Subject: Release module for two-bay electric latch

Hello,

We make electric latches for a large locker manufacturer. Each latch serves two neighbouring bays. We need a small motor-driven release module on its own mounting bracket that can trip either catch. The two bays never open at the same moment.

Each catch has a flat, greased, upright pad. It must be pushed forward 3 mm against 3 N, and it may not be pushed further than 6 mm. Release should come within half a second of switching on. Afterwards the module must let the catch close again. The pads are 20.2 mm apart between centres, 18.5 mm in front of our mounting screws, and reach from 22 to 34 mm below our mounting face.

The mounting face has two M2.5 screws 30 mm apart. Two 3 mm pegs, 11.6 mm apart, stand 0.9 mm behind the screws. All patterns share one centre line. Without its leads the module must fit in 45 mm width, 40 mm depth and 60 mm height, moving parts included, and weigh no more than 50 g.

Our board gives 6 V in either polarity, 2.4 W at most, from a two-way PH header of 2 mm pitch. It can brake the motor by shorting it, and it can limit current. It lies directly above the module and can carry up to three Hall switches, placed to your drawing. The module itself should hold no electronics. It works indoors, dry, at 0 to 40 °C.

We expect to take 100,000 a year. Our customer reopens prices every year, so we need to start below 3 euros per module, assembled.

We understand that you have a toolroom, assembly lines and plastics moulding in house. We also understand that you buy in die castings, turned parts, sheet metal, rubber, springs, powder-metal and cold-formed parts, motors, magnets, cable sets and plating.

Regards,
Purchasing and Development

## Design

**What the two catches ask for**

I count x to the right and y to the rear from the motor's output axis, and z up from the mounting face. The host screws lie at y = 17.2, so the pads stand at y = −1.3 and x = ±10.1.

The useful work is small: 3 N over 3 mm. The hard parts are these:

- The push is needed about 29 mm below the mounting face, but the Hall switches are above it.
- The push must stop before 6 mm.
- The worst load is a jammed catch with the motor stalled.

**One motor, two directions**

| Option | At the brief's limits | Result |
|---|---|---|
| One motor; its arm swings left or right against one of two levers | About 40 g; one gearmotor | Chosen |
| Two motors, one per catch, steered by diodes | Adds 10 g of motor and 1 g of arm: 51 g | Over 50 g, and the dearest part is bought twice |
| One motor upside down, its arm at pad height | A magnet on the arm lies almost 30 mm below the mounting face | Too far from the board's Hall switches |
| One motor with two slides in place of levers | Drive and load are 37 mm apart in height; at friction 0.2 a slide jams with guides under 2 × 0.2 × 37 = 15 mm | Safe guides would take most of the depth |

The motor hangs shaft up under a flat frame. A lever stands on each side of it. The lever tips rise through a window in the frame, where the arm pushes them back, and their toes then swing forward below. The motor's flats face front and rear, so one cross shaft at y = 8, z = −14.2 passes 1 mm behind it and carries both levers.

**Stroke, run-on and backstop**

The toe is 14.6 mm below the pivot. A 15° swing moves it 3.5 mm. After the 0.15 mm gap to the pad, 3.3 mm is left.

The arm's side meets the lever at 73° from straight ahead, and from 90° its round nose does the pushing. At 108° the lever has turned 15°, the Hall switch trips and the host brakes. I allow 12° of run-on. The lever then stands at 21°, with the pad pushed 4.6 mm.

The window's front edge is the lever's rest stop. Its rear edge is a backstop at 24°, where the pad has moved 5.4 mm.

**Torque at the arm**

- Lever: 3 N × 14.6 mm + 6 N mm of return spring = 50 N mm.
- Push at the lever's crown, 22.2 mm above the pivot: 50 / 22.2 = 2.3 N.
- Arm, at its longest reach of 10.8 mm: 2.3 × 10.8 = 25 N mm. With greased friction I estimate 30 N mm.

A bought N20 gearmotor of 298:1 gives 45 N mm steadily and 170 N mm at stall. It runs at 58 rpm free and about 43 rpm at rated torque. A 100:1 gearbox would give only about 15 N mm. A 1000:1 one would turn at 17 rpm and need over a second.

The steady push across the output shaft is at most 45 / 7.5 = 6 N, and 10 N is allowed.

**A jammed catch**

At stall the arm first bears at 7.5 mm: 170 / 7.5 = 23 N. That is more than the shaft's 10 N. About 22 N of it push the lever rearward and become 32 N at the toe.

The frame feels 32 × 29.4 = 940 N mm. Shared evenly by the two plain side strips (6.55 × 1.2 mm, 1.57 mm³ each), this is 300 MPa. Soft drawing steel would stay bent, so the frame is S355. But the strip beside the jammed lever carries more than half, and the support's rear hole leaves only 3.05 mm of its width. Even with equal shares that section sees up to 470 / (3.05 × 1.2² / 6) = 640 MPa, so at full stall S355 stays bent too.

I therefore ask the host to cut at 0.2 A once the starting surge is over. That keeps the motor's own torque at the arm to about 76 N mm, or 10 N on the shaft, which is just its limit, and more than halves the frame's load. The blow of a sudden stop comes on top. With the cut, the section at the hole still sees up to 290 MPa at equal shares, and passes 355 MPa if one strip carries over 62%. So the strips must become wider, for which the brief leaves 5.5 mm in all. The blow and that section still need a test.

**Supports instead of folded ears**

Folded frame ears would save two pieces. But each side also needs a spring arbor, a slot for the spring's leg and a face that spaces the lever, and ears of sheet would need extra bushes for these. Moulded supports include them all. They also let the levers, springs and shaft be built as a set before they meet the motor.

**Pieces, materials and processes**

| Piece | Material | Process | What the process asks of the shape |
|---|---|---|---|
| Frame | S355, 1.2 mm, zinc plated | Progressive die | Flat; guide steps only 0.5 mm deep |
| 2 supports | Acetal | Injection moulding | 1° draft, cored outer face |
| 2 levers, one form | Sintered steel, phosphated | Pressed, sintered, bore reamed | Flat outline, narrow land at the edges |
| Cross shaft | Stainless 304 | Cold headed, journals ground, ends knurled | Thickest in the middle |
| 2 return springs | Spring steel, 0.5 mm | Coiled, blackened | One left-hand, one right-hand |
| Cam arm | PA6-GF30 | Injection moulding | Pockets open upward |

At 100,000 a year these tools pay for themselves, and little machining is left. The flat lever fits both sides, so one tool makes 200,000.

**Bought parts and wiring**

I buy the gearmotor, a 4 × 4 mm magnet for the arm, two M1.6 motor screws, four 2 × 5 mm thread-forming screws and the PH plug. The gearbox is open, which suits a dry indoor place. The red and black leads run from the motor tags forward and to the right, to the plug. The Hall switches belong over a circle of 6.5 mm radius, at straight ahead and a little past 108° each way, since a switch trips before the magnet is fully under it. That lead has to be measured before the board is drawn.

**Assembly and service**

1. Screw the gearmotor under the frame. Four pressed steps guide it to its holes.
2. Put each spring on its support and both levers on the shaft. Press the supports home on the shaft's knurled ends.
3. Push both toes forward, which winds the springs. Pass the tips through the window and drive the four support screws.
4. Press the magnet into the arm. Put epoxy in the arm's bore and push it onto the shaft.
5. Latch the lead contacts into the plug.

The bonded arm overhangs the motor screws, so a worn module is exchanged whole.

**Check against the brief**

| Target | Verdict |
|---|---|
| 3 N at either pad | Met with greased pads: about 30 of 45 N mm. Dry pads may need 56 N mm, more than the rated 45; to be tested, and the buyer must say how the pads are kept greased |
| 3 mm push, 6 mm at most | Met: 3.3 mm at the switch, 4.6 mm with run-on, 5.4 mm at the backstop |
| Release in 0.5 s | Met from home, even if the arm stands 12° past it: 85° free at 348°/s and 35° loaded at 258°/s take 0.38 s, which leaves 0.12 s for starting. Missed when the arm's place is unknown and it must first seek home. So the host must seek home as soon as its power returns or a Hall signal fails to come, not at the next release order. Which way to turn must be settled before the module goes into production, since even at 2 V the arm can trip a catch: of 0.133 A at stall, friction takes the 0.04 A of free running, which leaves 170 × 0.093 / 0.36 = 44 N mm against 30. What has to be worked out with the buyer is how the host learns the arm's side: between the switches it has no signal, and the brief does not say that the board can store the side through a power cut |
| Catch free to close | Met once the arm swings home: the spring returns the lever with 6 N mm at rest |
| 45 × 40 × 60 mm | Met: 39.5 × 36.2 × 51.3 mm |
| 50 g | Met: about 40 g |
| 6 V, 2.4 W | Met, with nothing to spare: the host limits the current to 0.4 A from the moment of switching on, and 6 × 0.4 = 2.4 W. At 20 °C the motor draws just that at stall. At 0 °C the copper winding has 8% less resistance and without the limit would draw 0.4 / 0.92 = 0.43 A, or 2.6 W |
| Screws, pegs, header | Met: 2.8 mm holes; a 3.2 mm hole and slot for the pegs; PH plug. The brief does not place the header, so the length of the leads has to be agreed |
| Hall switches, no electronics | Met: three switches on the board, one magnet in the arm. The board must clear the lever tips, 4 mm above the magnet, so the switching angle is to be tested |
| Indoors, 0 to 40 °C | To be tested |
| 100,000 a year | Not shown: the processes suit it, but the cycle times of tools and line, with the epoxy's curing, have to be worked out |
| Below 3 euros | Not costed. One motor, one lever form and tool-made pieces serve it, but bought parts, moulding and assembly must be priced before tools are ordered |

There are two weak spots, and both are still open. A lost Hall signal lets the arm hit the backstop at full speed, which can strip the gears, and a current limit does not soften that blow. So the host must pulse its 6 V down to 2 V on average and seek home with that whenever it does not know where the arm stands. The brief does not promise this, so it has to be agreed. Nor does it help in the stroke in which a signal first fails. A jam at full stall overloads the output shaft and bends the frame, so the 0.2 A cut is part of the design. Against the blow itself, the arm needs a link that yields before shaft and gears are overloaded. It is not in the model yet and must be designed before release. The model below does not yet have the wider strips, the yielding link or a settled direction for seeking home.

design.py (build123d, millimetres) builds the pieces and their assembly, and ends with product, the parts list, where each made piece names the folder of its shop programs. Its other words: bodies: what moves as one, the first standing still; joins: how the copies of a body hold; joints: a tree, each at 0 in the pose drawn; flexible: thin and springy; stops: copies that meet at the end of a range; couples: gears, screws, belts and cables; followers: pushed along until they touch; springs: their two ends; cables: drawn only; order: each copy with the way it comes from, and how far; show: about six seconds of the product at work; stands: false if it is held, hung or bolted down; mounted: what a wall, door or bench holds; part_of: the larger machine; yearly: how many are made in a year; spec: the ratings, loads, sizes and flows of such a product; drives: what moves each axis; tools: tool points with their payload. Part 1 of 2:

FILE: design.py
"""Cam and twin-lever release module: an N20 gearmotor swings a cam arm against either of two sprung levers."""

from math import acos, asin, atan2, ceil, cos, degrees, hypot, pi, radians, sin, sqrt, tan

from build123d import *


# Heights count from the frame's underside, on which the gearbox seats; x and y count from the output shaft.
DECK = 39  # the frame's underside above the floor
DRAFT = 1
BORE_DRAFT = 0.5
LEAD_IN = 0.3
SEAT_PLAY = 0.1  # of a moulded seat over what it takes
ROOT_R = 0.4  # of moulded inside corners

# Frame
FRAME_W, FRAME_D, FRAME_T, FRAME_R = 39.5, 26, 1.2, 2
FRAME_FRONT = -4.7
FRAME_ROLL = 0.3  # the upper edge, rounded by the die and by tumbling
NICK_R, NICK_DEPTH, SIDE_NICK_YS = 0.7, 0.15, (0.9, 4)  # mismatch notches in the outline
WINDOW_W, WINDOW_FRONT, WINDOW_REAR, WINDOW_R = 26.4, 2.9, 14.2, 0.6  # the levers rest on its front edge; its rear edge is their backstop
PILOT_HOLE = 4.1  # takes the gearbox's 4 mm boss
PILOT_RIM = 3.4  # radius of the metal kept round the pilot hole
MOTOR_HOLE = 1.8
STEP_X, STEP_W, STEP_DROP, STEP_SLOPE = 7.5, 2.7, 0.5, 30  # four pressed steps straddle the gearbox and guide it to its screws
FRONT_STEP_L, WINDOW_STEP_L = 2.2, 1.6
HOST_HOLE, HOST_X, HOST_Y = 2.8, 15, 17.2
DOWEL_HOLE, DOWEL_SLOT, DOWEL_X, DOWEL_Y = 3.2, 3.8, 5.8, 18.1
SCREW_X, SCREW_YS = 16.5, (-0.7, 9.3)
COLLAR_HOLE, COLLAR_SLOT = 3.5, 3.9  # the rear hole places a support, the front slot squares it

# Cross shaft and levers
PIVOT_Y, PIVOT_Z = 8, -14.2
SHAFT_D = 4
SHAFT_L, SHOULDER_R = 31.8, 0.2  # its ends bottom in their seats and so space the supports
KNURL_D, KNURL_CONE, KNURL_GRIP = 2.5, 30, 0.05  # the knurled ends, pressed into the supports
BORE, RUNNING_PLAY = 3, 0.05  # greased
END_PLAY, SHOULDER_PLAY = 0.1, 0.25  # of a lever to its support and to the shaft's shoulder
LEVER_X, LEVER_T = 10.1, 3.8
LEVER_STROKE = 15  # degrees that release the host's catch
HUB_R, ARM_BLEND, TAIL_BLEND = 4.5, 3, 5
UPPER_W, UPPER_FROM = 4.4, 13  # the upper arm's depth in the window, and where it begins above the pivot
CROWN_R, CROWN_UP, CROWN_RISE, CROWN_BLEND = 10, 22.2, 1.2, 4  # the greased face that the cam pushes
TIP_L, TIP_R, TIP_LEAN = 28, 0.8, 10
TIP_BEVEL_W, TIP_BEVEL_L = 3, 0.6
TOE, TOE_R = (-9.2, -14.6), 0.8  # y and z from the pivot
HEEL, HEEL_R = (-4.9, -25.2), 1.8  # lies 22 degrees back from the toe, so that the toe leads all through the stroke
TAIL_BACK, TAIL_ROOT_ANGLE = (0, -15), -78  # the tail's rear edge
LEVER_EDGE, LEVER_LAND, LEVER_CHAMFER = 0.2, 0.15, 0.15

# Supports
SUPPORT_X, WEB_T, SUPPORT_H, SUPPORT_R = 15.3, 4, 19.6, 1.5
SUPPORT_FRONT = -4.2
SUPPORT_REAR = 13.6
FLANGE_T, FLANGE_R = 1.8, 1.8
SCREW_BOSS_D, SCREW_BOSS_H, SCREW_BOSS_R = 4, 5.1, 1
SCREW_PILOT, SCREW_PILOT_DEPTH = 1.6, 4.3
COLLAR_D, COLLAR_H = 3.4, 0.9  # locates the support in the frame
SEAT_BOSS_D = 4.8  # round the cross shaft, and the spring's arbor
RECESS_D, RECESS_DEPTH, LEG_SLOT_W, TANG_HOLE = 7.2, 1.3, 1.2, 1.4  # room for the spring
RIM, CORING_DEPTH, CORING_R = 1.6, 1.9, 0.8  # coring of the outer face

# Return springs: 6 N mm at rest, 9 N mm at full stroke, 11 N mm at the backstop
WIRE, COIL_R, COIL_PITCH, COIL_TURNS = 0.5, 2.85, 0.56, 3
FIXED_LEG, HOOK_UP, HOOK_L, HOOK_R, HOOK_GAP = 6, 8.5, 4, 0.8, 0.5
TANG_L = 2.8  # the fixed leg's bent end passes through the support: 2.3 mm to come out, against 0.5 mm of float
PRELOAD = 30  # degrees

# Cam arm: its magnet trips the host's three Hall switches, at home and at the end of each stroke
ARM_ANGLE = 7  # from straight ahead, toward the right
RUN_ON = 12  # degrees allowed past a switch: 6 to brake from full speed, 2 of delay, 4 of scatter
ARM_W, ARM_TAIL, ARM_NOSE, ARM_CORNER, ARM_EDGE = 8.2, 5, 10.8, 0.8, 0.5
ARM_BOTTOM, ARM_TOP = 4, 9.8
ARM_HUB_D, ARM_HUB_BOTTOM, LEDGE_EDGE = 5, 1.6, 0.1
CRUSH_D, CRUSH = 0.6, 0.1  # half-round ribs give way, so that the wall round the magnet does not stretch
SHAFT_CRUSH = 0.04  # pushes on with about 20 N, of the 30 N that the gearmotor allows
SHAFT_RIBS, MAGNET_RIBS, RIB_L = 2, 3, 1.2
POCKET_DEPTH, POCKET_FLOOR_R = 4, 0.2
POCKET_R = 0.3
REAR_POCKET_W, REAR_POCKET_YS, REAR_RIB_R = 5.6, (1.4, 3.3), 2.3
POCKET_W, MID_POCKET_YS, MID_RIB_R = 4.4, (-4.2, -2.3), 2.8
NOSE_POCKET_Y, NOSE_RIB_R = -9.3, 3.6
EJECTOR_D, EJECTOR_X, EJECTOR_DEPTH = 1.4, 2.7, 0.1
MAGNET_D, MAGNET_Y, MAGNET_PROUD = 4, -6.5, 0.1
MAGNET_EDGE = 0.2
MAGNET_H = 4

# Gearmotor: the standard N20 face, 12 x 10 with two M1.6 threads and a 3 mm D shaft
BOX_W, BOX_D, BOX_L, BOX_R = 12, 10, 9, 0.6
MOUNT_X, MOUNT_THREAD, MOUNT_PITCH = 4.5, 1.6, 0.35
BOSS_D, BOSS_H = 4, 0.7
OUT_D, OUT_FLAT, OUT_L, FLAT_FROM = 3, 2.5, 10, 2
TOP_PLATE_T, PLATE_T, MID_PLATE_Z = 0.9, 0.7, -5.2
PLATE_NICK_D, PLATE_NICK_X = 0.8, 2.7
POST_D, POST_X, POST_Y = 2.6, 4.1, 3.4
POST_SHANK = 1.6
MODULE, SHIFT, BACKLASH, PRESSURE_ANGLE = 0.15, 0.4, 0.02, 20
PINIONS, WHEELS = (12, 9, 10, 13, 10), (25, 34, 37, 35, 38)  # five meshes, 298:1
FOURTH_BEARING = -34  # direction of the fourth gear's pin from the output axis
SECOND_BEARING = 146
PIN_D, GEAR_HUB_D, PINION_HOLE, GEAR_PLAY = 0.6, 1.1, 2.1, 0.04
MOTOR_PINION_Z = (-8.2, -7.2)
FIRST_GEAR_Z = (-8.25, -8, -7.3, -5.95)  # foot, wheel from, wheel to, top of the pinion
SECOND_GEAR_Z = (-8.25, -6.7, -5.95, -4.2)
THIRD_GEAR_Z = (-5.15, -5.1, -4.3, -2.85)
FOURTH_GEAR_Z = (-5.15, -4.1, -3.1, -0.95)
OUTPUT_WHEEL_Z = (-2.8, -1.25)
OUT_PILOT_D, PILOT_BUSH_D, OUT_BUSH_BOTTOM = 1, 2, -1.2
CAN_L, CAN_WALL, CAN_END, CAN_EDGE = 14, 0.4, 0.5, 0.5
DENT_X, DENT_Z, DENT_W, DENT_L, DENT_DEPTH = 2.1, -15.9, 1.1, 5.2, 0.25
CAN_SCREW_D, CAN_SCREW_L, CAN_SCREW_X, CAN_SCREW_HEAD = 1.4, 1.6, 4.2, (2.2, 0.6)
CAP_T = 1.2
CAP_SPIGOT, CAP_WALL, CAP_FLOOR, CAP_BOSS_D, CAP_BOSS_H = 2, 0.8, 0.9, 5, 1.1
FIELD_BORE, FIELD_Z = 8.2, (-20, -11)
ROTOR_SHAFT_D, ROTOR_END, ROTOR_D, CORE_Z = 1, -24.8, 7.8, (-18.7, -12.2)
POLES, CORE_HUB_D, NECK_W, SHOE_T, SHOE_W, INSULATOR_T = 3, 2.4, 1.2, 0.6, 5.6, 0.25
WINDING_T, WINDING_FROM, WINDING_TO = 1.15, 1.3, 2.75
COMMUTATOR_D, COMMUTATOR_CORE, COMMUTATOR_Z, SEGMENT_GAP = 1.9, 1.5, (-23, -20.7), 0.45
VARISTOR_D, VARISTOR_T = 4.6, 0.5
ROTOR_BUSH_D, ROTOR_BUSH_L, FRONT_BUSH_Z = 3, 1.4, -9.9
WASHER_D, WASHER_T = 2.2, 0.25
TAG_X, TAG_W, TAG_T, TAG_END, TAG_EYE = 3.9, 1.4, 0.25, -26.6, 0.7
LEAF_T, LEAF_Z = 0.1, (-22.5, -21.7)

# Screws, leads and plug
PAN_HEAD = (2.8, 1)
PAN_SCREW_L = 2.2  # enters the gearbox by 1 mm, the most that it allows
WASHER_HEAD, HEAD_RING, DOME, SUPPORT_SCREW_D = (5.4, 0.45), (3.6, 0.75), (3, 1.5), 2
HEAD_EDGE = 0.2
SUPPORT_SCREW_L = 5
LEAD_D = 1.3
RED_WAY = [((1.2, -5, -27), (-0.2, -0.9, -0.3)), ((2.3, -9.5, -29.7), (0.5, -0.5, -0.7)), ((9.3, -13, -35.4), (0.7, -0.6, -0.4))]  # places and headings
BLACK_WAY = [((-0.8, -2, -29.8), (0.7, -0.3, -0.7)), ((6.8, -6.2, -35.2), (0.8, -0.6, -0.4)), ((16.6, -14.6, -37.2), (0.7, -0.7, -0.1))]
PLUG_W, PLUG_L, PLUG_H, PLUG_PITCH = 5.8, 6.9, 4.5, 2  # JST PH two-way housing
PLUG_KEY, PLUG_CAVITY, PLUG_MOUTH = 1, 1.5, 0.8
PLUG_X, PLUG_Y, PLUG_ANGLE = 22, -23.5, 35

UP = (Align.CENTER, Align.CENTER, Align.MIN)
DOWN = (Align.CENTER, Align.CENTER, Align.MAX)
SIDES = (-1, 1)


def polar(radius, angle):
    return radius * cos(radians(angle)), radius * sin(radians(angle))


def drafted(diameter, length):
    """The radius at the tip of a moulded boss."""
    return diameter / 2 - length * tan(radians(BORE_DRAFT))


# Sizes that follow from the above
FRONT_SCREWS, REAR_SCREWS = ([(side * SCREW_X, y) for side in SIDES] for y in SCREW_YS)
SCREW_PLACES = FRONT_SCREWS + REAR_SCREWS
LEVER_IN, LEVER_OUT = LEVER_X - LEVER_T / 2, LEVER_X + LEVER_T / 2
JOURNAL_D, SHOULDER_X = BORE - RUNNING_PLAY, LEVER_IN - SHOULDER_PLAY
CONE_L = (JOURNAL_D - KNURL_D) / 2 / tan(radians(KNURL_CONE))
REST_FACE = WINDOW_FRONT - PIVOT_Y
TIP_BACK = REST_FACE + UPPER_W
CROWN_AT = (REST_FACE - CROWN_RISE + CROWN_R, CROWN_UP)
NOSE_R = ARM_W / 2
NICKS = [((-SCREW_X, FRAME_FRONT), 90), *[((side * FRAME_W / 2, y), 90 + side * 90) for side in SIDES for y in SIDE_NICK_YS]]  # places, and the way into the metal

# The arm meets the crown level with the crown's centre, 8 to 5 mm up, so it pushes with its flank and is not lifted.
# It pushes with 4 to 6 N at the rated torque; the gearmotor allows 10 N across the end of its shaft.
# At the end of the stroke (108 degrees) the host's switch trips and the arm is braked. It stands by 120 degrees, with the lever
# still 3 degrees clear of the window's rear edge. That edge (127 degrees) only keeps the nose from riding past.
STROKE_Y = PIVOT_Y + CROWN_AT[0] * cos(radians(LEVER_STROKE)) + CROWN_UP * sin(radians(LEVER_STROKE)) - CROWN_R
CAM_STROKE = ceil(90 + degrees(asin((STROKE_Y - NOSE_R) / ARM_NOSE)))
CAM_SWING = CAM_STROKE + RUN_ON
STOP_Y, STOP_Z = WINDOW_REAR - PIVOT_Y, FRAME_T - PIVOT_Z
LEVER_SWING = degrees(atan2(STOP_Y, STOP_Z) - asin(TIP_BACK / hypot(STOP_Y, STOP_Z)))

# The spring's hook lies behind the lever; its other leg leaves the top of the coil, points forward and ends in the tang.
HOOK_AT = (TIP_BACK + WIRE / 2, HOOK_UP)
HOOK_LEG = sqrt(hypot(*HOOK_AT) ** 2 - COIL_R**2)
COIL_START = degrees(atan2(HOOK_AT[1], HOOK_AT[0]) + acos(COIL_R / hypot(*HOOK_AT)))
COIL_ANGLE = 360 * COIL_TURNS + 90 - COIL_START
COIL_RISE = COIL_PITCH * COIL_ANGLE / 360
SPRING_X = LEVER_OUT + HOOK_GAP

# Gear centres: the third gear turns on the output shaft's pilot, the other three on pins.
CENTRES = [MODULE * (pinion + wheel) / 2 for pinion, wheel in zip(PINIONS, WHEELS)]
FIRST_BEARING = SECOND_BEARING - degrees(acos((CENTRES[0] ** 2 + CENTRES[2] ** 2 - CENTRES[1] ** 2) / (2 * CENTRES[0] * CENTRES[2])))
FIRST_AT, SECOND_AT, FOURTH_AT = polar(CENTRES[0], FIRST_BEARING), polar(CENTRES[2], SECOND_BEARING), polar(CENTRES[4], FOURTH_BEARING)
AXLES = [(0, 0), FIRST_AT, SECOND_AT, (0, 0), FOURTH_AT, (0, 0)]
POST_PLACES = [(side * POST_X, side * POST_Y) for side in SIDES]
CAN_BOTTOM = -BOX_L - CAN_L
CAP_INSIDE = CAN_BOTTOM - CAP_T + CAP_FLOOR


def meshed_angles():
    """How far each axle is turned, from the rotor to the output, so that every pinion's teeth stand in its wheel's gaps."""
    angles = [ARM_ANGLE]
    for k in reversed(range(len(PINIONS))):
        (px, py), (wx, wy) = AXLES[k], AXLES[k + 1]
        way = degrees(atan2(py - wy, px - wx))
        angles.insert(0, (way + 180 + (180 - WHEELS[k] * (angles[0] - way)) / PINIONS[k]) % (360 / PINIONS[k]))
    return angles


# ---------------------------------------------------------------- made pieces


def window_sketch():
    with BuildSketch() as window:
        with Locations((0, (WINDOW_FRONT + WINDOW_REAR) / 2)):
            RectangleRounded(WINDOW_W, WINDOW_REAR - WINDOW_FRONT, WINDOW_R)
        Circle(PILOT_RIM, mode=Mode.SUBTRACT)
    return window.sketch


def make_steps():
    """What the punch presses down from z = 0; each step runs on past the edge that it lies on."""
    with BuildPart() as steps:
        for edge, length in ((FRAME_FRONT, FRONT_STEP_L), (WINDOW_FRONT, WINDOW_STEP_L)):
            with BuildSketch(Plane((0, edge, 0), x_dir=(1, 0, 0), z_dir=(0, 0, -1))):
                with GridLocations(2 * STEP_X, 0, 2, 1):
                    Rectangle(STEP_W, 2 * length)
            extrude(amount=STEP_DROP, taper=STEP_SLOPE)
    return steps.part


def make_frame():
    window, steps = window_sketch(), make_steps()
    with BuildPart() as frame:
        with BuildSketch() as blank:
            with Locations((0, FRAME_FRONT + FRAME_D / 2)):
                RectangleRounded(FRAME_W, FRAME_D, FRAME_R)
            add(window, mode=Mode.SUBTRACT)
            Circle(PILOT_HOLE / 2, mode=Mode.SUBTRACT)
            with GridLocations(2 * MOUNT_X, 0, 2, 1):
                Circle(MOTOR_HOLE / 2, mode=Mode.SUBTRACT)
            with Locations(*FRONT_SCREWS):
                SlotOverall(COLLAR_SLOT, COLLAR_HOLE, rotation=90, mode=Mode.SUBTRACT)
            with Locations(*REAR_SCREWS):
                Circle(COLLAR_HOLE / 2, mode=Mode.SUBTRACT)
            with Locations((-HOST_X, HOST_Y), (HOST_X, HOST_Y)):
                Circle(HOST_HOLE / 2, mode=Mode.SUBTRACT)
            with Locations((-DOWEL_X, DOWEL_Y)):
                Circle(DOWEL_HOLE / 2, mode=Mode.SUBTRACT)
            with Locations((DOWEL_X, DOWEL_Y)):
                SlotOverall(DOWEL_SLOT, DOWEL_HOLE, mode=Mode.SUBTRACT)
        extrude(amount=FRAME_T)
        fillet(frame.faces().sort_by(Axis.Z)[-1].outer_wire().edges(), FRAME_ROLL)
        add(steps)
        with Locations((0, 0, FRAME_T)):
            add(steps, mode=Mode.SUBTRACT)
        extrude(blank.sketch, amount=2 * FRAME_T, both=True, mode=Mode.INTERSECT)
        with Locations(*[Vector(place) - Vector(polar(NICK_R - NICK_DEPTH, inward)) for place, inward in NICKS]):
            Cylinder(NICK_R, FRAME_T, align=UP, mode=Mode.SUBTRACT)
    return frame.part


def lever_sketch():
    """The lever's outline about its pivot, at rest: the upper arm along +y, the crown that the cam pushes toward -x."""
    arm_root, tail_root = (TIP_BACK, sqrt(HUB_R**2 - TIP_BACK**2)), polar(HUB_R, TAIL_ROOT_ANGLE)
    under = acos(1 - CROWN_RISE / (CROWN_R + CROWN_BLEND))
    crown_top, crown_foot = (Vector(CROWN_AT) + Vector(polar(CROWN_R, 180 + angle)) for angle in (-TIP_LEAN, degrees(under)))
    blend_foot = (REST_FACE, CROWN_UP - (CROWN_R + CROWN_BLEND) * sin(under))
    crease = (crown_top.X + (TIP_L - TIP_BEVEL_L - crown_top.Y) * tan(radians(TIP_LEAN)), TIP_L - TIP_BEVEL_L)
    tip_front, tip_back = (crease[0] + TIP_BEVEL_W, TIP_L), (TIP_BACK, TIP_L)
    with BuildSketch() as outline:
        with BuildLine():
            Polyline(arm_root, tip_back, tip_front, crease, crown_top)
            RadiusArc(crown_top, crown_foot, -CROWN_R)
            RadiusArc(crown_foot, blend_foot, CROWN_BLEND)
            Line(blend_foot, (REST_FACE, UPPER_FROM))
            TangentArc((REST_FACE, UPPER_FROM), TOE, tangent=(0, -1))
            Line(TOE, HEEL)
            ThreePointArc(HEEL, TAIL_BACK, tail_root)
            ThreePointArc(tail_root, (HUB_R, 0), arm_root)
        make_face()
        for corners, radius in (([arm_root], ARM_BLEND), ([tail_root], TAIL_BLEND), ([tip_front, tip_back], TIP_R), ([TOE], TOE_R), ([HEEL], HEEL_R)):
            fillet([outline.vertices().sort_by_distance((*corner, 0))[0] for corner in corners], radius)
    return outline.sketch


def make_lever_face():
    """The lever's two raised faces: the punches leave a chamfer and a narrow land round each."""
    outline = lever_sketch()
    with BuildPart() as raised:
        with BuildSketch():
            add(outline)
            offset(amount=-LEVER_LAND)
        extrude(amount=LEVER_T / 2, both=True)
        faces = raised.faces().sort_by(Axis.Z)
        chamfer(faces[0].edges() + faces[-1].edges(), LEVER_CHAMFER)
    return raised.part


def make_lever():
    outline, raised = lever_sketch(), make_lever_face()
    with BuildPart() as lever:
        extrude(outline, amount=LEVER_T / 2 - LEVER_EDGE, both=True)
        add(raised)
        with Locations(Plane.XY.offset(LEVER_T / 2), Plane.YX.offset(LEVER_T / 2)):
            CounterSinkHole(BORE / 2, BORE / 2 + LEAD_IN, LEVER_T / 2, 90)
    return lever.part


def make_cross_shaft():
    with BuildPart() as shaft:
        Cylinder(KNURL_D / 2, SHAFT_L)
        Cylinder(JOURNAL_D / 2, 2 * LEVER_OUT)
        Cylinder(SHAFT_D / 2, 2 * SHOULDER_X)
        # a cone leads each lever onto its journal
        with Locations(Plane.XY.offset(LEVER_OUT), Plane.YX.offset(LEVER_OUT)):
            Cone(JOURNAL_D / 2, KNURL_D / 2, CONE_L, align=UP)
        ends = shaft.edges().filter_by(GeomType.CIRCLE).group_by(Axis.Z)
        chamfer(ends[0] + ends[-1], LEAD_IN)
        shoulders = shaft.faces().filter_by(Axis.Z).sort_by(Axis.Z)[1:3]
        fillet([shoulder.inner_wires()[0].edge() for shoulder in shoulders], SHOULDER_R)
    return shaft.part


def make_right_support():
    """About the middle of its web: the lever lies toward -x, the frame on z = 0."""
    inner, outer = Plane.YZ.offset(-WEB_T / 2), Plane.YZ.offset(WEB_T / 2)
    middle, depth = (SUPPORT_FRONT + SUPPORT_REAR) / 2, SUPPORT_REAR - SUPPORT_FRONT
    screws = [(SCREW_X - SUPPORT_X, y) for y in SCREW_YS]
    boss_face = LEVER_OUT + END_PLAY - SUPPORT_X
    with BuildPart() as support:
        # web and flange, drafted from the middle of the web
        with BuildSketch(Plane.YZ) as web:
            with Locations((middle, 0)):
                Rectangle(depth, SUPPORT_H, align=(Align.CENTER, Align.MAX))
            fillet(web.vertices().group_by(Axis.Y)[0], SUPPORT_R)
        extrude(amount=WEB_T / 2)
        draft(support.faces().filter_by(lambda face: abs(face.normal_at().X) < 0.5 and face.center().Z < -1), Plane.YZ, DRAFT)
        mirror(about=Plane.YZ)
        with BuildSketch():
            with Locations((WEB_T / 2, middle)):
                Trapezoid(depth - WEB_T * tan(radians(DRAFT)), FRAME_W / 2 - SUPPORT_X - WEB_T / 2, 90 - DRAFT, rotation=-90, align=(Align.CENTER, Align.MIN))
        extrude(amount=-FLANGE_T)
        fillet(support.faces().sort_by(Axis.X)[-1].edges().filter_by(Axis.Z), FLANGE_R)
        # screw bosses, collars and pilot holes
        with BuildPart() as bosses:
            with Locations(*screws):
                Cylinder(SCREW_BOSS_D / 2, SCREW_BOSS_H, align=DOWN)
            fillet(bosses.edges().group_by(Axis.Z)[0], SCREW_BOSS_R)
        # roots of the flange and of the bosses
        under_flange = support.edges().filter_by_position(Axis.Z, -SCREW_BOSS_H - 0.01, -FLANGE_T + 0.01).filter_by_position(Axis.X, WEB_T / 2 - 0.01, SCREW_X - SUPPORT_X + SCREW_BOSS_D / 2 + 0.01)
        fillet(under_flange.filter_by(lambda edge: edge.is_interior), ROOT_R)
        with Locations(*screws):
            Cone(COLLAR_D / 2, drafted(COLLAR_D, COLLAR_H), COLLAR_H, align=UP)
        chamfer(support.edges().group_by(Axis.Z)[-1], LEAD_IN)
        with Locations(*[(x, y, COLLAR_H) for x, y in screws]):
            CounterSinkHole(SCREW_PILOT / 2, SUPPORT_SCREW_D / 2, SCREW_PILOT_DEPTH + COLLAR_H, 90)
        # recess for the spring's coil and slot for its leg
        with BuildSketch(inner):
            with Locations((PIVOT_Y, PIVOT_Z)):
                Circle(RECESS_D / 2)
                with Locations((-FIXED_LEG / 2, COIL_R + WIRE / 2 - LEG_SLOT_W / 2)):
                    SlotCenterToCenter(FIXED_LEG, LEG_SLOT_W)
        extrude(amount=RECESS_DEPTH, mode=Mode.SUBTRACT)
        # boss and seat for the cross shaft
        with BuildSketch(Plane.YZ):
            with Locations((PIVOT_Y, PIVOT_Z)):
                Circle(SEAT_BOSS_D / 2)
        extrude(amount=boss_face)
        chamfer(support.faces().sort_by(Axis.X)[0].edges(), LEAD_IN)
        with Locations(Plane((boss_face, PIVOT_Y, PIVOT_Z), z_dir=(-1, 0, 0))):
            CounterSinkHole((KNURL_D - KNURL_GRIP) / 2, KNURL_D / 2 + LEAD_IN, SHAFT_L / 2 - LEVER_OUT - END_PLAY, 90)
        # the recess's floor and the lead-in at its mouth
        fillet(support.edges().filter_by_position(Axis.X, RECESS_DEPTH - WEB_T / 2 - 0.01, RECESS_DEPTH - WEB_T / 2 + 0.01).filter_by(Plane.YZ), ROOT_R)
        chamfer(support.faces().filter_by(Axis.X).sort_by(Axis.X)[1].inner_wires()[0].edges(), LEAD_IN)
        # hole for the spring's tang, through into the coring
        with Locations(Plane((-WEB_T / 2, PIVOT_Y - FIXED_LEG, PIVOT_Z + COIL_R), z_dir=(-1, 0, 0))):
            CounterSinkHole(TANG_HOLE / 2, TANG_HOLE / 2 + LEAD_IN, WEB_T, 90)
        # coring of the outer face
        front, rear = SUPPORT_FRONT + RIM, SUPPORT_REAR - RIM
        under_screws, over_seat, before_seat = -SCREW_BOSS_H - RIM / 2, PIVOT_Z + RECESS_D / 2 + RIM / 2, PIVOT_Y - RECESS_D / 2 - RIM / 2
        with BuildSketch(outer) as coring:
            Polygon((front, under_screws), (front, RIM - SUPPORT_H), (before_seat, RIM - SUPPORT_H), (before_seat, over_seat), (rear, over_seat), (rear, under_screws), align=None)
            with Locations((sum(SCREW_YS) / 2, under_screws)):
                Rectangle(SCREW_YS[1] - SCREW_YS[0] - SCREW_BOSS_D - RIM / 2, SCREW_BOSS_H - FLANGE_T + RIM / 4, align=(Align.CENTER, Align.MIN))
            fillet(coring.vertices(), CORING_R)
        extrude(amount=-CORING_DEPTH, taper=DRAFT, mode=Mode.SUBTRACT)
        floor = support.faces().filter_by(Axis.X).filter_by_position(Axis.X, WEB_T / 2 - CORING_DEPTH - 0.01, WEB_T / 2 - CORING_DEPTH + 0.01)
        fillet(floor.edges(), CORING_R / 2)
    return support.part


def make_left_support():
    return mirror(make_right_support(), about=Plane.YZ)


def spring_path():
    """The right spring's wire, from the tip of its hook to the tip of its tang; the coil rises along z from 0."""
    start = Vector(*polar(COIL_R, COIL_START), 0)
    toward_hook = (Vector(*HOOK_AT, 0) - start).normalized()
    knee, bent = start + toward_hook * (HOOK_LEG - HOOK_R), Vector(*HOOK_AT, -HOOK_R)
    with BuildLine() as path:
        Line(Vector(*HOOK_AT, -HOOK_L), bent)
        TangentArc(bent, knee, tangent=(0, 0, 1))
        Line(knee, start)
        add(Edge.make_helix(COIL_PITCH, COIL_RISE, COIL_R).rotate(Axis.Z, COIL_START))
        leg = Line((0, COIL_R, COIL_RISE), (HOOK_R - FIXED_LEG, COIL_R, COIL_RISE))
        bend = TangentArc(leg @ 1, (-FIXED_LEG, COIL_R, COIL_RISE + HOOK_R), tangent=leg % 1)
        Line(bend @ 1, (-FIXED_LEG, COIL_R, COIL_RISE + TANG_L))
    return path.wire()


def make_right_spring():
    path = spring_path()
    with BuildPart() as spring:
        with BuildSketch(Plane.XY.offset(-HOOK_L)):
            with Locations(HOOK_AT):
                Circle(WIRE / 2)
        sweep(path=path, transition=Transition.TRANSFORMED)
    return spring.part


def make_left_spring():
    return mirror(make_right_spring(), about=Plane.XY)


def make_cam_arm():
    """About the output shaft, its nose toward -y."""
    top, parting = Plane.XY.offset(ARM_TOP), Plane.XY.offset(ARM_TOP - ARM_EDGE)
    with BuildPart() as arm:
        with BuildSketch(parting) as plan:
            with Locations((0, (ARM_TAIL - ARM_NOSE) / 2)):
                Rectangle(ARM_W, ARM_TAIL + ARM_NOSE)
            fillet(plan.vertices().group_by(Axis.Y)[-1], ARM_CORNER)
            with Locations((0, -ARM_NOSE)):
                Circle(ARM_W / 2)
        outline = plan.sketch
        extrude(outline, amount=ARM_BOTTOM - parting.origin.Z, taper=DRAFT)
        extrude(outline, amount=ARM_EDGE, taper=DRAFT)
        ends = arm.faces().sort_by(Axis.Z)
        fillet(ends[0].edges() + ends[-1].edges(), ARM_EDGE)
        # hub
        with BuildSketch(Plane.XY.offset(ARM_BOTTOM)):
            Circle(ARM_HUB_D / 2)
        extrude(amount=ARM_HUB_BOTTOM - ARM_BOTTOM, taper=DRAFT)
        fillet(arm.faces().filter_by(Axis.Z).sort_by(Axis.Z)[1].inner_wires()[0].edges(), ROOT_R)
        # D bore for the N20 shaft, 3 mm and 2.5 over the flat. Two ribs press the flats together; epoxy fills the gap
        # on the round side over the whole length, so that the solid wall takes the torque.
        with BuildPart(mode=Mode.SUBTRACT):
            with Locations((0, 0, ARM_HUB_BOTTOM)):
                Cylinder((OUT_D + SEAT_PLAY) / 2, ARM_TOP - ARM_HUB_BOTTOM, align=UP)
            # the mouth is round; the flat begins with a ledge, which stops on the shaft's shoulder
            with BuildSketch(Plane.YZ) as flat:
                with Locations((OUT_FLAT - OUT_D / 2, FLAT_FROM)):
                    Rectangle(OUT_D, OUT_L, align=(Align.MIN, Align.MIN))
                chamfer(flat.vertices(), LEDGE_EDGE)
            extrude(amount=OUT_D, both=True, mode=Mode.SUBTRACT)
        chamfer(arm.faces().sort_by(Axis.Z)[0].inner_wires()[0].edges(), LEAD_IN)
        with BuildSketch(Plane.XY.offset(ARM_BOTTOM)):
            with PolarLocations((OUT_D + CRUSH_D) / 2 - SHAFT_CRUSH, SHAFT_RIBS, 180 + 90 / SHAFT_RIBS, 180):
                Circle(CRUSH_D / 2)
        extrude(amount=RIB_L)
        # magnet seat; its ribs stand on the thick walls
        with Locations((0, MAGNET_Y, ARM_TOP)):
            CounterSinkHole((MAGNET_D + SEAT_PLAY) / 2, MAGNET_D / 2 + LEAD_IN, MAGNET_H - MAGNET_PROUD, 90)
        with BuildSketch(top.offset(MAGNET_PROUD - MAGNET_H)):
            with Locations((0, MAGNET_Y)), PolarLocations((MAGNET_D + CRUSH_D) / 2 - CRUSH, MAGNET_RIBS, -90):
                Circle(CRUSH_D / 2)
        extrude(amount=RIB_L)
        # pockets behind the shaft, between shaft and magnet, and in the nose
        with BuildSketch(top) as rear_pocket:
            with Locations((0, sum(REAR_POCKET_YS) / 2)):
                Rectangle(REAR_POCKET_W, REAR_POCKET_YS[1] - REAR_POCKET_YS[0])
            Circle(REAR_RIB_R, mode=Mode.SUBTRACT)
            fillet(rear_pocket.vertices(), POCKET_R)
        with BuildSketch(top) as middle_pocket:
            with Locations((0, sum(MID_POCKET_YS) / 2)):
                Rectangle(POCKET_W, MID_POCKET_YS[1] - MID_POCKET_YS[0])
            with Locations((0, 0), (0, MAGNET_Y)):
                Circle(MID_RIB_R, mode=Mode.SUBTRACT)
            fillet(middle_pocket.vertices(), POCKET_R)
        with BuildSketch(top) as nose_pocket:
            with Locations((0, -ARM_NOSE)):
                Circle(POCKET_W / 2)
                Rectangle(POCKET_W, POCKET_W, align=(Align.CENTER, Align.MIN))
            with Locations((0, NOSE_POCKET_Y)):
                Rectangle(ARM_W, ARM_W, align=(Align.CENTER, Align.MIN), mode=Mode.SUBTRACT)
            with Locations((0, MAGNET_Y)):
                Circle(NOSE_RIB_R, mode=Mode.SUBTRACT)
            fillet(nose_pocket.vertices().group_by(Axis.Y)[-1], POCKET_R)
        extrude(amount=-POCKET_DEPTH, taper=BORE_DRAFT, mode=Mode.SUBTRACT)
        floors = arm.faces().filter_by(Axis.Z).filter_by_position(Axis.Z, ARM_TOP - POCKET_DEPTH - 0.01, ARM_TOP - POCKET_DEPTH + 0.01)
        fillet(floors.edges(), POCKET_FLOOR_R)
        # ejector pin marks
        with Locations((-EJECTOR_X, 0, ARM_TOP), (EJECTOR_X, 0, ARM_TOP)):
            Cylinder(EJECTOR_D / 2, EJECTOR_DEPTH, align=DOWN, mode=Mode.SUBTRACT)
    return arm.part


# ---------------------------------------------------------------- the bought gearmotor: gearbox


def teeth_sketch(count, shift, thinning=0):
    """Involute spur teeth, the first on +x."""
    alpha = radians(PRESSURE_ANGLE)
    pitch = MODULE * count / 2
    base, root, tip = pitch * cos(alpha), pitch + MODULE * (shift - 1.25), pitch + MODULE * (shift + 1)
    at_pitch = (MODULE * (pi / 2 + 2 * shift * tan(alpha)) - thinning) / (2 * pitch)

    def flank(radius, tooth, side):
        roll = acos(min(base / radius, 1))
        return polar(radius, 360 * tooth / count + side * degrees(at_pitch + tan(alpha) - alpha - tan(roll) + roll))

    low = max(base, root)
    with BuildSketch() as teeth:
        with BuildLine():
            for k in range(count):
                for side in SIDES:
                    ThreePointArc(flank(low, k, side), flank((low + tip) / 2, k, side), flank(tip, k, side))
                    if root < low:
                        Line(flank(root, k, side), flank(low, k, side))
                Line(flank(tip, k, -1), flank(tip, k, 1))
                Line(flank(root, k, 1), flank(root, k + 1, -1))
        make_face()
    return teeth.sketch


def make_sleeve(outside, bore, length):
    with BuildPart() as sleeve:
        with BuildSketch():
            Circle(outside / 2)
            Circle(bore / 2, mode=Mode.SUBTRACT)
        extrude(amount=length)
    return sleeve.part


def make_pin(diameter, length):
    with BuildPart() as pin:
        Cylinder(diameter / 2, length, align=UP)
    return pin.part


def make_plate(thickness, holes, nicks=()):
    """A gearbox plate on z = 0; holes: (diameter, places); nicks: where its long edges were cut from the strip."""
    with BuildPart() as plate:
        with BuildSketch():
            RectangleRounded(BOX_W, BOX_D, BOX_R)
            for diameter, places in [(POST_SHANK, POST_PLACES), *holes]:
                with Locations(*places):
                    Circle(diameter / 2, mode=Mode.SUBTRACT)
            for x in nicks:
                with Locations((x, -BOX_D / 2), (x, BOX_D / 2)):
                    Ellipse(PLATE_NICK_D / 2, PLATE_NICK_D / 4, mode=Mode.SUBTRACT)
        extrude(amount=thickness)
    return plate.part


def make_top_plate():
    return make_plate(TOP_PLATE_T, [(BOSS_D, [(0, 0)]), (MOUNT_THREAD, [(-MOUNT_X, 0), (MOUNT_X, 0)]), (PIN_D, [SECOND_AT, FOURTH_AT])])


def make_middle_plate():
    return make_plate(PLATE_T, [(PILOT_BUSH_D, [(0, 0)]), (PINION_HOLE, [SECOND_AT]), (PIN_D, [FIRST_AT, FOURTH_AT])], (-PLATE_NICK_X, PLATE_NICK_X))


def make_bottom_plate():
    return make_plate(PLATE_T, [(BOSS_D, [(0, 0)]), (CAN_SCREW_D, [(-CAN_SCREW_X, 0), (CAN_SCREW_X, 0)]), (PIN_D, [FIRST_AT, SECOND_AT])], (0,))


def make_post():
    with BuildPart() as post:
        Cylinder(POST_SHANK / 2, BOX_L, align=DOWN)
        with Locations((0, 0, MID_PLATE_Z)):
            Cylinder(POST_D / 2, -TOP_PLATE_T - MID_PLATE_Z, align=UP)
    return post.part


def make_compound_gear(stage, levels, axle, hub):
    """The wheel of one mesh under the pinion of the next, on a hub that reaches down to the plate."""
    foot, wheel_from, wheel_to, top = levels
    wheel = Plane.XY.offset(wheel_from) * teeth_sketch(WHEELS[stage - 1], -SHIFT, BACKLASH)
    pinion = Plane.XY.offset(wheel_to) * teeth_sketch(PINIONS[stage], SHIFT)
    with BuildPart() as gear:
        extrude(wheel, amount=wheel_to - wheel_from, dir=(0, 0, 1))
        extrude(pinion, amount=top - wheel_to, dir=(0, 0, 1))
        with Locations((0, 0, foot)):
            Cylinder(hub / 2, wheel_from - foot, align=UP)
            Cylinder((axle + GEAR_PLAY) / 2, top - foot, align=UP, mode=Mode.SUBTRACT)
    return gear.part


def make_plain_gear(teeth, levels, bore):
    face = Plane.XY.offset(levels[0]) * teeth
    with BuildPart() as gear:
        extrude(face, amount=levels[1] - levels[0], dir=(0, 0, 1))
        with Locations((0, 0, levels[0])):
            Cylinder(bore / 2, levels[1] - levels[0], align=UP, mode=Mode.SUBTRACT)
    return gear.part


def make_output_shaft():
    with BuildPart() as shaft:
        with Locations((0, 0, OUTPUT_WHEEL_Z[0])):
            Cylinder(OUT_D / 2, OUT_L - OUTPUT_WHEEL_Z[0], align=UP)
            Cylinder(OUT_PILOT_D / 2, OUTPUT_WHEEL_Z[0] - MID_PLATE_Z + PLATE_T, align=DOWN)
        chamfer(shaft.faces().sort_by(Axis.Z)[-1].edges(), LEAD_IN)
        with Locations((0, OUT_FLAT - OUT_D / 2, FLAT_FROM)):
            Box(OUT_D, OUT_D, OUT_L, align=(Align.CENTER, Align.MIN, Align.MIN), mode=Mode.SUBTRACT)
    return shaft.part


# ---------------------------------------------------------------- the bought gearmotor: motor


def can_sketch(inset, z):
    with BuildSketch(Plane.XY.offset(z)) as section:
        Circle(BOX_W / 2 - inset)
        Rectangle(2 * BOX_W, BOX_D - 2 * inset, mode=Mode.INTERSECT)
    return section.sketch


def make_motor_can():
    outside, inside = can_sketch(0, CAN_BOTTOM), can_sketch(CAN_WALL, CAN_BOTTOM)
    with BuildPart() as can:
        extrude(outside, amount=CAN_L)
        fillet(can.faces().sort_by(Axis.Z)[-1].edges(), CAN_EDGE)
        extrude(inside, amount=CAN_L - CAN_END, mode=Mode.SUBTRACT)
        with Locations((0, 0, -BOX_L)):
            Cylinder(BOSS_D / 2, PLATE_T, align=UP)
            Cylinder(ROTOR_BUSH_D / 2, 2 * PLATE_T, mode=Mode.SUBTRACT)
            with GridLocations(2 * CAN_SCREW_X, 0, 2, 1):
                Cylinder(CAN_SCREW_D / 2, CAN_END, align=DOWN, mode=Mode.SUBTRACT)
        # two dents in each flat keep the magnets apart
        for side in SIDES:
            for below, slope, mode in ((CAN_WALL, 0, Mode.ADD), (0, 45, Mode.SUBTRACT)):
                with BuildSketch(Plane((0, side * (BOX_D / 2 - below), DENT_Z), x_dir=(1, 0, 0), z_dir=(0, -side, 0))):
                    with GridLocations(2 * DENT_X, 0, 2, 1):
                        SlotOverall(DENT_L, DENT_W, rotation=90)
                extrude(amount=DENT_DEPTH, taper=slope, mode=mode)
    return can.part


def make_field_magnet():
    inside = can_sketch(CAN_WALL, FIELD_Z[0])
    with BuildPart() as magnet:
        extrude(inside, amount=FIELD_Z[1] - FIELD_Z[0])
        with Locations((0, 0, FIELD_Z[0])):
            Cylinder(FIELD_BORE / 2, CAN_L, align=UP, mode=Mode.SUBTRACT)
        split(bisect_by=Plane.YZ.offset(DENT_X + DENT_W / 2))
    return magnet.part


def make_end_cap():
    flange, spigot, room = can_sketch(0, CAN_BOTTOM), can_sketch(CAN_WALL, CAN_BOTTOM), can_sketch(CAN_WALL + CAP_WALL, CAP_INSIDE)
    with BuildPart() as cap:
        extrude(flange, amount=-CAP_T)
        fillet(cap.faces().sort_by(Axis.Z)[0].edges(), LEAD_IN)
        extrude(spigot, amount=CAP_SPIGOT)
        extrude(room, amount=CAP_SPIGOT + CAP_T, mode=Mode.SUBTRACT)
        with Locations((0, 0, CAN_BOTTOM - CAP_T)):
            Cylinder(CAP_BOSS_D / 2, CAP_BOSS_H, align=DOWN)
        with Locations((0, 0, CAP_INSIDE)):
            Cylinder(ROTOR_BUSH_D / 2, ROTOR_BUSH_L, align=DOWN, mode=Mode.SUBTRACT)
            Cylinder(ROTOR_SHAFT_D, CAP_INSIDE - ROTOR_END + WASHER_T / 2, align=DOWN, mode=Mode.SUBTRACT)
            with GridLocations(2 * TAG_X, 0, 2, 1):
                Box(TAG_T, TAG_W, CAP_T, align=DOWN, mode=Mode.SUBTRACT)
    return cap.part


def make_brush():
    """A solder tag with the leaf that lies on the commutator."""
    with BuildPart() as brush:
        with BuildSketch(Plane.YZ.offset(TAG_X)):
            with Locations((0, TAG_END + TAG_W / 2)):
                Circle(TAG_W / 2)
                Rectangle(TAG_W, LEAF_Z[1] - TAG_END - TAG_W / 2, align=(Align.CENTER, Align.MIN))
                Circle(TAG_EYE / 2, mode=Mode.SUBTRACT)
        extrude(amount=TAG_T / 2, both=True)
        with BuildSketch(Plane.XY.offset(LEAF_Z[0])):
            with Locations((TAG_X + TAG_T / 2, COMMUTATOR_D / 2)):
                Rectangle(TAG_X + COMMUTATOR_D / 2, LEAF_T, align=(Align.MAX, Align.MIN))
                Rectangle(TAG_T, COMMUTATOR_D / 2, align=(Align.MAX, Align.MAX))
        extrude(amount=LEAF_Z[1] - LEAF_Z[0])
    return brush.part


def make_pole_stack(height):
    """The rotor's three-pole outline: the laminated core, and the insulator at each of its ends."""
    with BuildPart() as stack:
        with BuildSketch():
            with PolarLocations(0, POLES):
                Rectangle(ROTOR_D, SHOE_W, align=(Align.MIN, Align.CENTER))
            Circle(ROTOR_D / 2, mode=Mode.INTERSECT)
            Circle(ROTOR_D / 2 - SHOE_T, mode=Mode.SUBTRACT)
            with PolarLocations(0, POLES, start_angle=180 / POLES):
                Rectangle(ROTOR_D, NECK_W, align=(Align.MIN, Align.CENTER), mode=Mode.SUBTRACT)
            with PolarLocations(0, POLES):
                Rectangle((ROTOR_D - SHOE_T) / 2, NECK_W, align=(Align.MIN, Align.CENTER))
            Circle(CORE_HUB_D / 2)
            Circle(ROTOR_SHAFT_D / 2, mode=Mode.SUBTRACT)
        extrude(amount=height)
    return stack.part


def make_winding():
    neck = CORE_Z[1] - CORE_Z[0] + 2 * INSULATOR_T
    with BuildPart() as winding:
        with BuildSketch(Plane.YZ.offset(WINDING_FROM)):
            with Locations((0, sum(CORE_Z) / 2)):
                RectangleRounded(NECK_W + 2 * WINDING_T, neck + 2 * WINDING_T, WINDING_T)
                Rectangle(NECK_W, neck, mode=Mode.SUBTRACT)
        extrude(amount=WINDING_TO - WINDING_FROM)
    return winding.part


def make_commutator_hub():
    with BuildPart() as hub:
        with Locations((0, 0, COMMUTATOR_Z[1])):
            Cylinder(CORE_HUB_D / 2, CORE_Z[0] - INSULATOR_T - COMMUTATOR_Z[1], align=UP)
            Cylinder(COMMUTATOR_CORE / 2, COMMUTATOR_Z[1] - COMMUTATOR_Z[0], align=DOWN)
            Cylinder(ROTOR_SHAFT_D / 2, CAN_L, mode=Mode.SUBTRACT)
    return hub.part


def make_commutator_segment():
    with BuildPart() as segment:
        with BuildSketch(Plane.XZ):
            with Locations((COMMUTATOR_CORE / 2, COMMUTATOR_Z[0])):
                Rectangle((COMMUTATOR_D - COMMUTATOR_CORE) / 2, COMMUTATOR_Z[1] - COMMUTATOR_Z[0], align=(Align.MIN, Align.MIN))
        revolve(axis=Axis.Z, revolution_arc=360 / POLES - degrees(2 * SEGMENT_GAP / COMMUTATOR_D))
    return segment.part


# ---------------------------------------------------------------- other bought pieces


def make_screw(diameter, length, head, *rings):
    """A cross-recess pan head screw, its bearing face on z = 0; the head and the rings round its foot: (diameter, height)."""
    across, high = head
    with BuildPart() as screw:
        Cylinder(across / 2, high, align=UP)
        fillet(screw.faces().sort_by(Axis.Z)[-1].edges(), high / 2)
        for ring, thick in rings:
            Cylinder(ring / 2, thick, align=UP)
            fillet(screw.edges().filter_by(GeomType.CIRCLE).group_by(SortBy.RADIUS)[-1].sort_by(Axis.Z)[-1], HEAD_EDGE)
        Cylinder(diameter / 2, length, align=DOWN)
        chamfer(screw.faces().sort_by(Axis.Z)[0].edges(), diameter / 8)
        for plane in (Plane.XZ, Plane.YZ):
            with BuildSketch(plane):
                Polygon((-across / 3, high), (-across / 10, high / 4), (across / 10, high / 4), (across / 3, high), align=None)
            extrude(amount=across / 14, both=True, mode=Mode.SUBTRACT)
    return screw.part


def make_magnet():
    with BuildPart() as magnet:
        Cylinder(MAGNET_D / 2, MAGNET_H, align=UP)
        chamfer(magnet.edges().filter_by(GeomType.CIRCLE), MAGNET_EDGE)
    return magnet.part


def make_plug():
    """The leads enter at y = 0; the host's pins enter from -y, and the rib on top keys it."""
    with BuildPart() as plug:
        Box(PLUG_W, PLUG_L / 6, PLUG_H, align=(Align.CENTER, Align.MAX, Align.MIN))
        Box(PLUG_W - PLUG_KEY, PLUG_L, PLUG_H - PLUG_KEY, align=(Align.CENTER, Align.MAX, Align.MIN))
        Box(PLUG_KEY, PLUG_L, PLUG_H, align=(Align.CENTER, Align.MAX, Align.MIN))
        for y, size, depth in ((0, PLUG_CAVITY, PLUG_L / 3), (-PLUG_L, PLUG_MOUTH, -PLUG_L / 2)):
            with BuildSketch(Plane.XZ.offset(-y)):
                with Locations((-PLUG_PITCH / 2, PLUG_PITCH), (PLUG_PITCH / 2, PLUG_PITCH)):
                    Rectangle(size, size)
            extrude(amount=depth, mode=Mode.SUBTRACT)
    return plug.part


def at(x=0, y=0, z=0, turn=0):
    """A place counted from the output axis at the frame's underside."""
    return Location((x, y, DECK + z), (0, 0, turn))


def point(x=0, y=0, z=0):
    return [x, y, DECK + z]


def on_pivot(x):
    """A place on the cross shaft: the piece's z runs along the shaft and its y points up."""
    return at(x, PIVOT_Y, PIVOT_Z) * Plane.YZ.location

ROTOR_TURN, FIRST_TURN, SECOND_TURN, THIRD_TURN, FOURTH_TURN, _ = meshed_angles()
PLUG_PLACE = Location((PLUG_X, PLUG_Y, 0), (0, 0, PLUG_ANGLE))

if __name__ == "__main__":
    lever, post, field_magnet, brush = make_lever(), make_post(), make_field_magnet(), make_brush()
    winding, segment, insulator = make_winding(), make_commutator_segment(), make_pole_stack(INSULATOR_T)
    post_sleeve = make_sleeve(POST_D, POST_SHANK, BOX_L + MID_PLATE_Z - 2 * PLATE_T)
    rotor_bush = make_sleeve(ROTOR_BUSH_D, ROTOR_SHAFT_D + GEAR_PLAY, ROTOR_BUSH_L)
    washer = make_sleeve(WASHER_D, ROTOR_SHAFT_D, WASHER_T)
    can_screw = make_screw(CAN_SCREW_D, CAN_SCREW_L, CAN_SCREW_HEAD)
    motor_screw = make_screw(MOUNT_THREAD, PAN_SCREW_L, PAN_HEAD)
    support_screw = make_screw(SUPPORT_SCREW_D, SUPPORT_SCREW_L, DOME, HEAD_RING, WASHER_HEAD)
    pole_turns = [ROTOR_TURN + 360 * k / POLES for k in range(POLES)]
    assembly = Compound(children=[
        at() * make_frame(),  # Frame-1
        at(-SUPPORT_X) * make_left_support(),  # Left support-1
        at(SUPPORT_X) * make_right_support(),  # Right support-1
        on_pivot(0) * make_cross_shaft(),  # Cross shaft-1
        *[on_pivot(side * LEVER_X) * lever for side in SIDES],  # Lever
        on_pivot(-SPRING_X) * make_left_spring(),  # Left spring-1
        on_pivot(SPRING_X) * make_right_spring(),  # Right spring-1
        at(turn=ARM_ANGLE) * make_cam_arm(),  # Cam arm-1
        at(turn=ARM_ANGLE) * Pos(0, MAGNET_Y, ARM_TOP + MAGNET_PROUD - MAGNET_H) * make_magnet(),  # Home magnet-1
        *[at(x, y, FRAME_T) * support_screw for x, y in SCREW_PLACES],  # Support screw
        *[at(side * MOUNT_X, 0, FRAME_T, 45) * motor_screw for side in SIDES],  # Motor screw
        at(z=-TOP_PLATE_T) * make_top_plate(),  # Gearbox top plate-1
        at(z=MID_PLATE_Z - PLATE_T) * make_middle_plate(),  # Gearbox middle plate-1
        at(z=-BOX_L) * make_bottom_plate(),  # Gearbox bottom plate-1
        *[at(x, y) * post for x, y in POST_PLACES],  # Gearbox post
        *[at(x, y, PLATE_T - BOX_L) * post_sleeve for x, y in POST_PLACES],  # Post sleeve
        at(*FIRST_AT, -BOX_L) * make_pin(PIN_D, BOX_L + MID_PLATE_Z),  # First gear pin-1
        at(*SECOND_AT, -BOX_L) * make_pin(PIN_D, BOX_L),  # Second gear pin-1
        at(*FOURTH_AT, MID_PLATE_Z - PLATE_T) * make_pin(PIN_D, PLATE_T - MID_PLATE_Z),  # Fourth gear pin-1
        at(z=OUT_BUSH_BOTTOM) * make_sleeve(BOSS_D, OUT_D + GEAR_PLAY, BOSS_H - OUT_BUSH_BOTTOM),  # Output bush-1
        at(z=MID_PLATE_Z - PLATE_T) * make_sleeve(PILOT_BUSH_D, OUT_PILOT_D + GEAR_PLAY, PLATE_T),  # Pilot bush-1
        at(turn=ARM_ANGLE) * make_output_shaft(),  # Output shaft-1
        at(turn=ARM_ANGLE) * make_plain_gear(teeth_sketch(WHEELS[4], -SHIFT, BACKLASH), OUTPUT_WHEEL_Z, OUT_D),  # Output wheel-1
        at(*FOURTH_AT, 0, FOURTH_TURN) * make_compound_gear(4, FOURTH_GEAR_Z, PIN_D, GEAR_HUB_D),  # Fourth gear-1
        at(turn=THIRD_TURN) * make_compound_gear(3, THIRD_GEAR_Z, OUT_PILOT_D, PILOT_BUSH_D),  # Third gear-1
        at(*SECOND_AT, 0, SECOND_TURN) * make_compound_gear(2, SECOND_GEAR_Z, PIN_D, GEAR_HUB_D),  # Second gear-1
        at(*FIRST_AT, 0, FIRST_TURN) * make_compound_gear(1, FIRST_GEAR_Z, PIN_D, GEAR_HUB_D),  # First gear-1
        at(turn=ROTOR_TURN) * make_plain_gear(teeth_sketch(PINIONS[0], SHIFT), MOTOR_PINION_Z, ROTOR_SHAFT_D),  # Motor pinion-1
        at() * make_motor_can(),  # Motor can-1
        *[at(side * CAN_SCREW_X, 0, PLATE_T - BOX_L) * can_screw for side in SIDES],  # Can screw
        *[at(turn=turn) * field_magnet for turn in (0, 180)],  # Field magnet
        at() * make_end_cap(),  # End cap-1
        *[at(turn=turn) * brush for turn in (0, 180)],  # Brush
        *[at(z=z) * rotor_bush for z in (FRONT_BUSH_Z, CAP_INSIDE - ROTOR_BUSH_L)],  # Rotor bush
        at(z=ROTOR_END, turn=ROTOR_TURN) * make_pin(ROTOR_SHAFT_D, MOTOR_PINION_Z[1] - ROTOR_END),  # Rotor shaft-1
        at(z=CORE_Z[0], turn=ROTOR_TURN) * make_pole_stack(CORE_Z[1] - CORE_Z[0]),  # Rotor core-1
        *[at(z=z, turn=ROTOR_TURN) * insulator for z in (CORE_Z[1], CORE_Z[0] - INSULATOR_T)],  # Core insulator
        *[at(turn=turn) * winding for turn in pole_turns],  # Rotor winding
        at(turn=ROTOR_TURN) * make_commutator_hub(),  # Commutator hub-1
        *[at(turn=turn) * segment for turn in pole_turns],  # Commutator segment
        at(z=COMMUTATOR_Z[1] - VARISTOR_T) * make_sleeve(VARISTOR_D, COMMUTATOR_D, VARISTOR_T),  # Varistor ring-1
        *[at(z=z - WASHER_T) * washer for z in (FRONT_BUSH_Z - END_PLAY, COMMUTATOR_Z[0])],  # Thrust washer
        PLUG_PLACE * make_plug(),  # Plug-1
    ])

GEARMOTOR = "micro metal gear motor N20, 6 V, 58 rpm, spur gearbox 298:1"

# The gearmotor is bought whole. Its parts: copies, body, material, finish, grams each.
GEARMOTOR_PARTS = {
    "Gearbox top plate": (1, "frame", "brass", "brass", 0.76),
    "Gearbox middle plate": (1, "frame", "brass", "brass", 0.64),
    "Gearbox bottom plate": (1, "frame", "brass", "brass", 0.59),
    "Gearbox post": (2, "frame", "brass", "brass", 0.27),
    "Post sleeve": (2, "frame", "brass", "brass", 0.07),
    "First gear pin": (1, "frame", "hardened steel", "steel", 0.01),
    "Second gear pin": (1, "frame", "hardened steel", "steel", 0.02),
    "Fourth gear pin": (1, "frame", "hardened steel", "steel", 0.01),
    "Output bush": (1, "frame", "bronze", "bronze", 0.09),
    "Pilot bush": (1, "frame", "bronze", "bronze", 0.01),
    "Motor can": (1, "frame", "steel", "zinc steel", 1.95),
    "Can screw": (2, "frame", "steel", "steel", 0.03),
    "Field magnet": (2, "frame", "ferrite", "dark grey plastic", 0.62),
    "End cap": (1, "frame", "PA6-GF30", "black plastic", 0.24),
    "Brush": (2, "frame", "phosphor bronze", "tin", 0.02),
    "Rotor bush": (2, "frame", "sintered bronze", "bronze", 0.06),
    "Rotor shaft": (1, "rotor", "hardened steel", "steel", 0.11),
    "Rotor core": (1, "rotor", "electrical steel", "steel", 1.15),
    "Core insulator": (2, "rotor", "PA6", "white plastic", 0.01),
    "Rotor winding": (3, "rotor", "copper", "copper", 0.2),
    "Commutator hub": (1, "rotor", "PA6-GF30", "white plastic", 0.01),
    "Commutator segment": (3, "rotor", "copper", "copper", 0.005),
    "Varistor ring": (1, "rotor", "ceramic", "grey plastic", 0.03),
    "Thrust washer": (2, "rotor", "PA6", "white plastic", 0.001),
    "Motor pinion": (1, "rotor", "hardened steel", "steel", 0.02),
    "First gear": (1, "first gear", "hardened steel", "steel", 0.07),
    "Second gear": (1, "second gear", "hardened steel", "steel", 0.14),
    "Third gear": (1, "third gear", "hardened steel", "steel", 0.16),
    "Fourth gear": (1, "fourth gear", "hardened steel", "steel", 0.19),
    "Output wheel": (1, "cam", "hardened steel", "steel", 0.21),
    "Output shaft": (1, "cam", "stainless steel", "steel", 0.68),
}


def gearmotor_copies(body=None):
    return [f"{name}-{k + 1}" for name, (copies, on, *_) in GEARMOTOR_PARTS.items() if body in (None, on) for k in range(copies)]


def spring_ends(side, body):
    hook = point(side * (SPRING_X - HOOK_L), PIVOT_Y + HOOK_AT[0], PIVOT_Z + HOOK_AT[1])
    leg = point(side * (SPRING_X + COIL_RISE + TANG_L), PIVOT_Y - FIXED_LEG, PIVOT_Z + COIL_R)
    return {"from": ["frame", leg], "to": [body, hook]}


def lead(side, finish, leaving, way):
    """A motor lead from the eye of its tag to its contact in the plug."""
    eye = point(side * TAG_X, 0, TAG_END + TAG_W / 2)
    mouth, contact = (list((PLUG_PLACE * Pos(-side * PLUG_PITCH / 2, y, PLUG_PITCH)).position) for y in (1, -PLUG_L / 3))
    inward = [*polar(1, PLUG_ANGLE - 90), 0]
    through = [["frame", eye, leaving], *[["frame", point(*place), list(heading)] for place, heading in way], ["frame", mouth, inward], ["frame", contact, inward]]
    return {"d": LEAD_D, "finish": finish, "through": through}


AXLE_NAMES = ["rotor", "first gear", "second gear", "third gear", "fourth gear", "cam"]
AXLE_GEARS = ["Motor pinion-1", "First gear-1", "Second gear-1", "Third gear-1", "Fourth gear-1", "Output wheel-1"]
AXLE_HEIGHTS = [sum(CORE_Z) / 2, FIRST_GEAR_Z[2], SECOND_GEAR_Z[2], THIRD_GEAR_Z[2], FOURTH_GEAR_Z[2]]
LEVERS = [(-1, "left lever", "Lever-1", "Left"), (1, "right lever", "Lever-2", "Right")]
CAM_LEFT, CAM_RIGHT = -CAM_SWING - ARM_ANGLE, CAM_SWING - ARM_ANGLE

product = {
    "name": "N20 gearmotor cam and twin-lever release module",
    "yearly": 100000,
    "pieces": {
        "Frame": {"folder": "frame", "material": "structural steel S355", "finish": "zinc steel"},
        "Left support": {"folder": "left_support", "material": "acetal (POM)", "finish": "black plastic"},
        "Right support": {"folder": "right_support", "material": "acetal (POM)", "finish": "black plastic"},
        "Cross shaft": {"folder": "cross_shaft", "material": "stainless steel 304", "finish": "stainless steel"},
        "Lever": {"folder": "lever", "material": "sintered steel", "finish": "grey phosphate"},
        "Left spring": {"folder": "left_spring", "material": "spring steel", "finish": "blackened steel", "flexible": True},
        "Right spring": {"folder": "right_spring", "material": "spring steel", "finish": "blackened steel", "flexible": True},
        "Cam arm": {"folder": "cam_arm", "material": "PA6-GF30", "finish": "black plastic"},
        "Home magnet": {"bought": "MAGNET 4x4", "finish": "nickel"},
        "Motor screw": {"bought": "precision pan head screw M1.6 x 2.2, cross recess, with locking patch", "material": "steel", "finish": "zinc steel", "grams": 0.07,
                        "threads": [{"male": True, "d": MOUNT_THREAD, "pitch": MOUNT_PITCH, "from": [0, 0, 0], "to": [0, 0, -PAN_SCREW_L]}]},
        "Support screw": {"bought": "thread-forming screw for plastics 2 x 5, washer head, cross recess", "material": "steel", "finish": "blackened steel", "grams": 0.25,
                          "threads": [{"male": True, "d": SUPPORT_SCREW_D, "pitch": -0.6, "from": [0, 0, 0], "to": [0, 0, -SUPPORT_SCREW_L]}]},
        "Plug": {"bought": "keyed plug JST PHR-2 with crimp contacts, 2 mm pitch, 2 A", "material": "PA6", "finish": "white plastic", "grams": 0.15},
        **{name: {"bought": GEARMOTOR, "material": material, "finish": finish, "grams": grams} for name, (_, _, material, finish, grams) in GEARMOTOR_PARTS.items()},
    },
    "bodies": {
        "frame": ["Frame-1"],
        "cam": ["Cam arm-1", "Home magnet-1", *gearmotor_copies("cam")],
        **{body: [copy] for _, body, copy, _ in LEVERS},
        **{body: gearmotor_copies(body) for body in AXLE_NAMES[:-1]},
    },
    "joins": [
        ["Cam arm-1", "Output shaft-1", "press"],  # on its two ribs
        ["Cam arm-1", "Output shaft-1", "glue"],  # epoxy, 50 mm2 with a bond line of 0.05 mm
        ["Home magnet-1", "Cam arm-1", "press"],  # on its three ribs
        *[["Cross shaft-1", f"{hand} support-1", "press"] for *_, hand in LEVERS],  # knurled
    ],
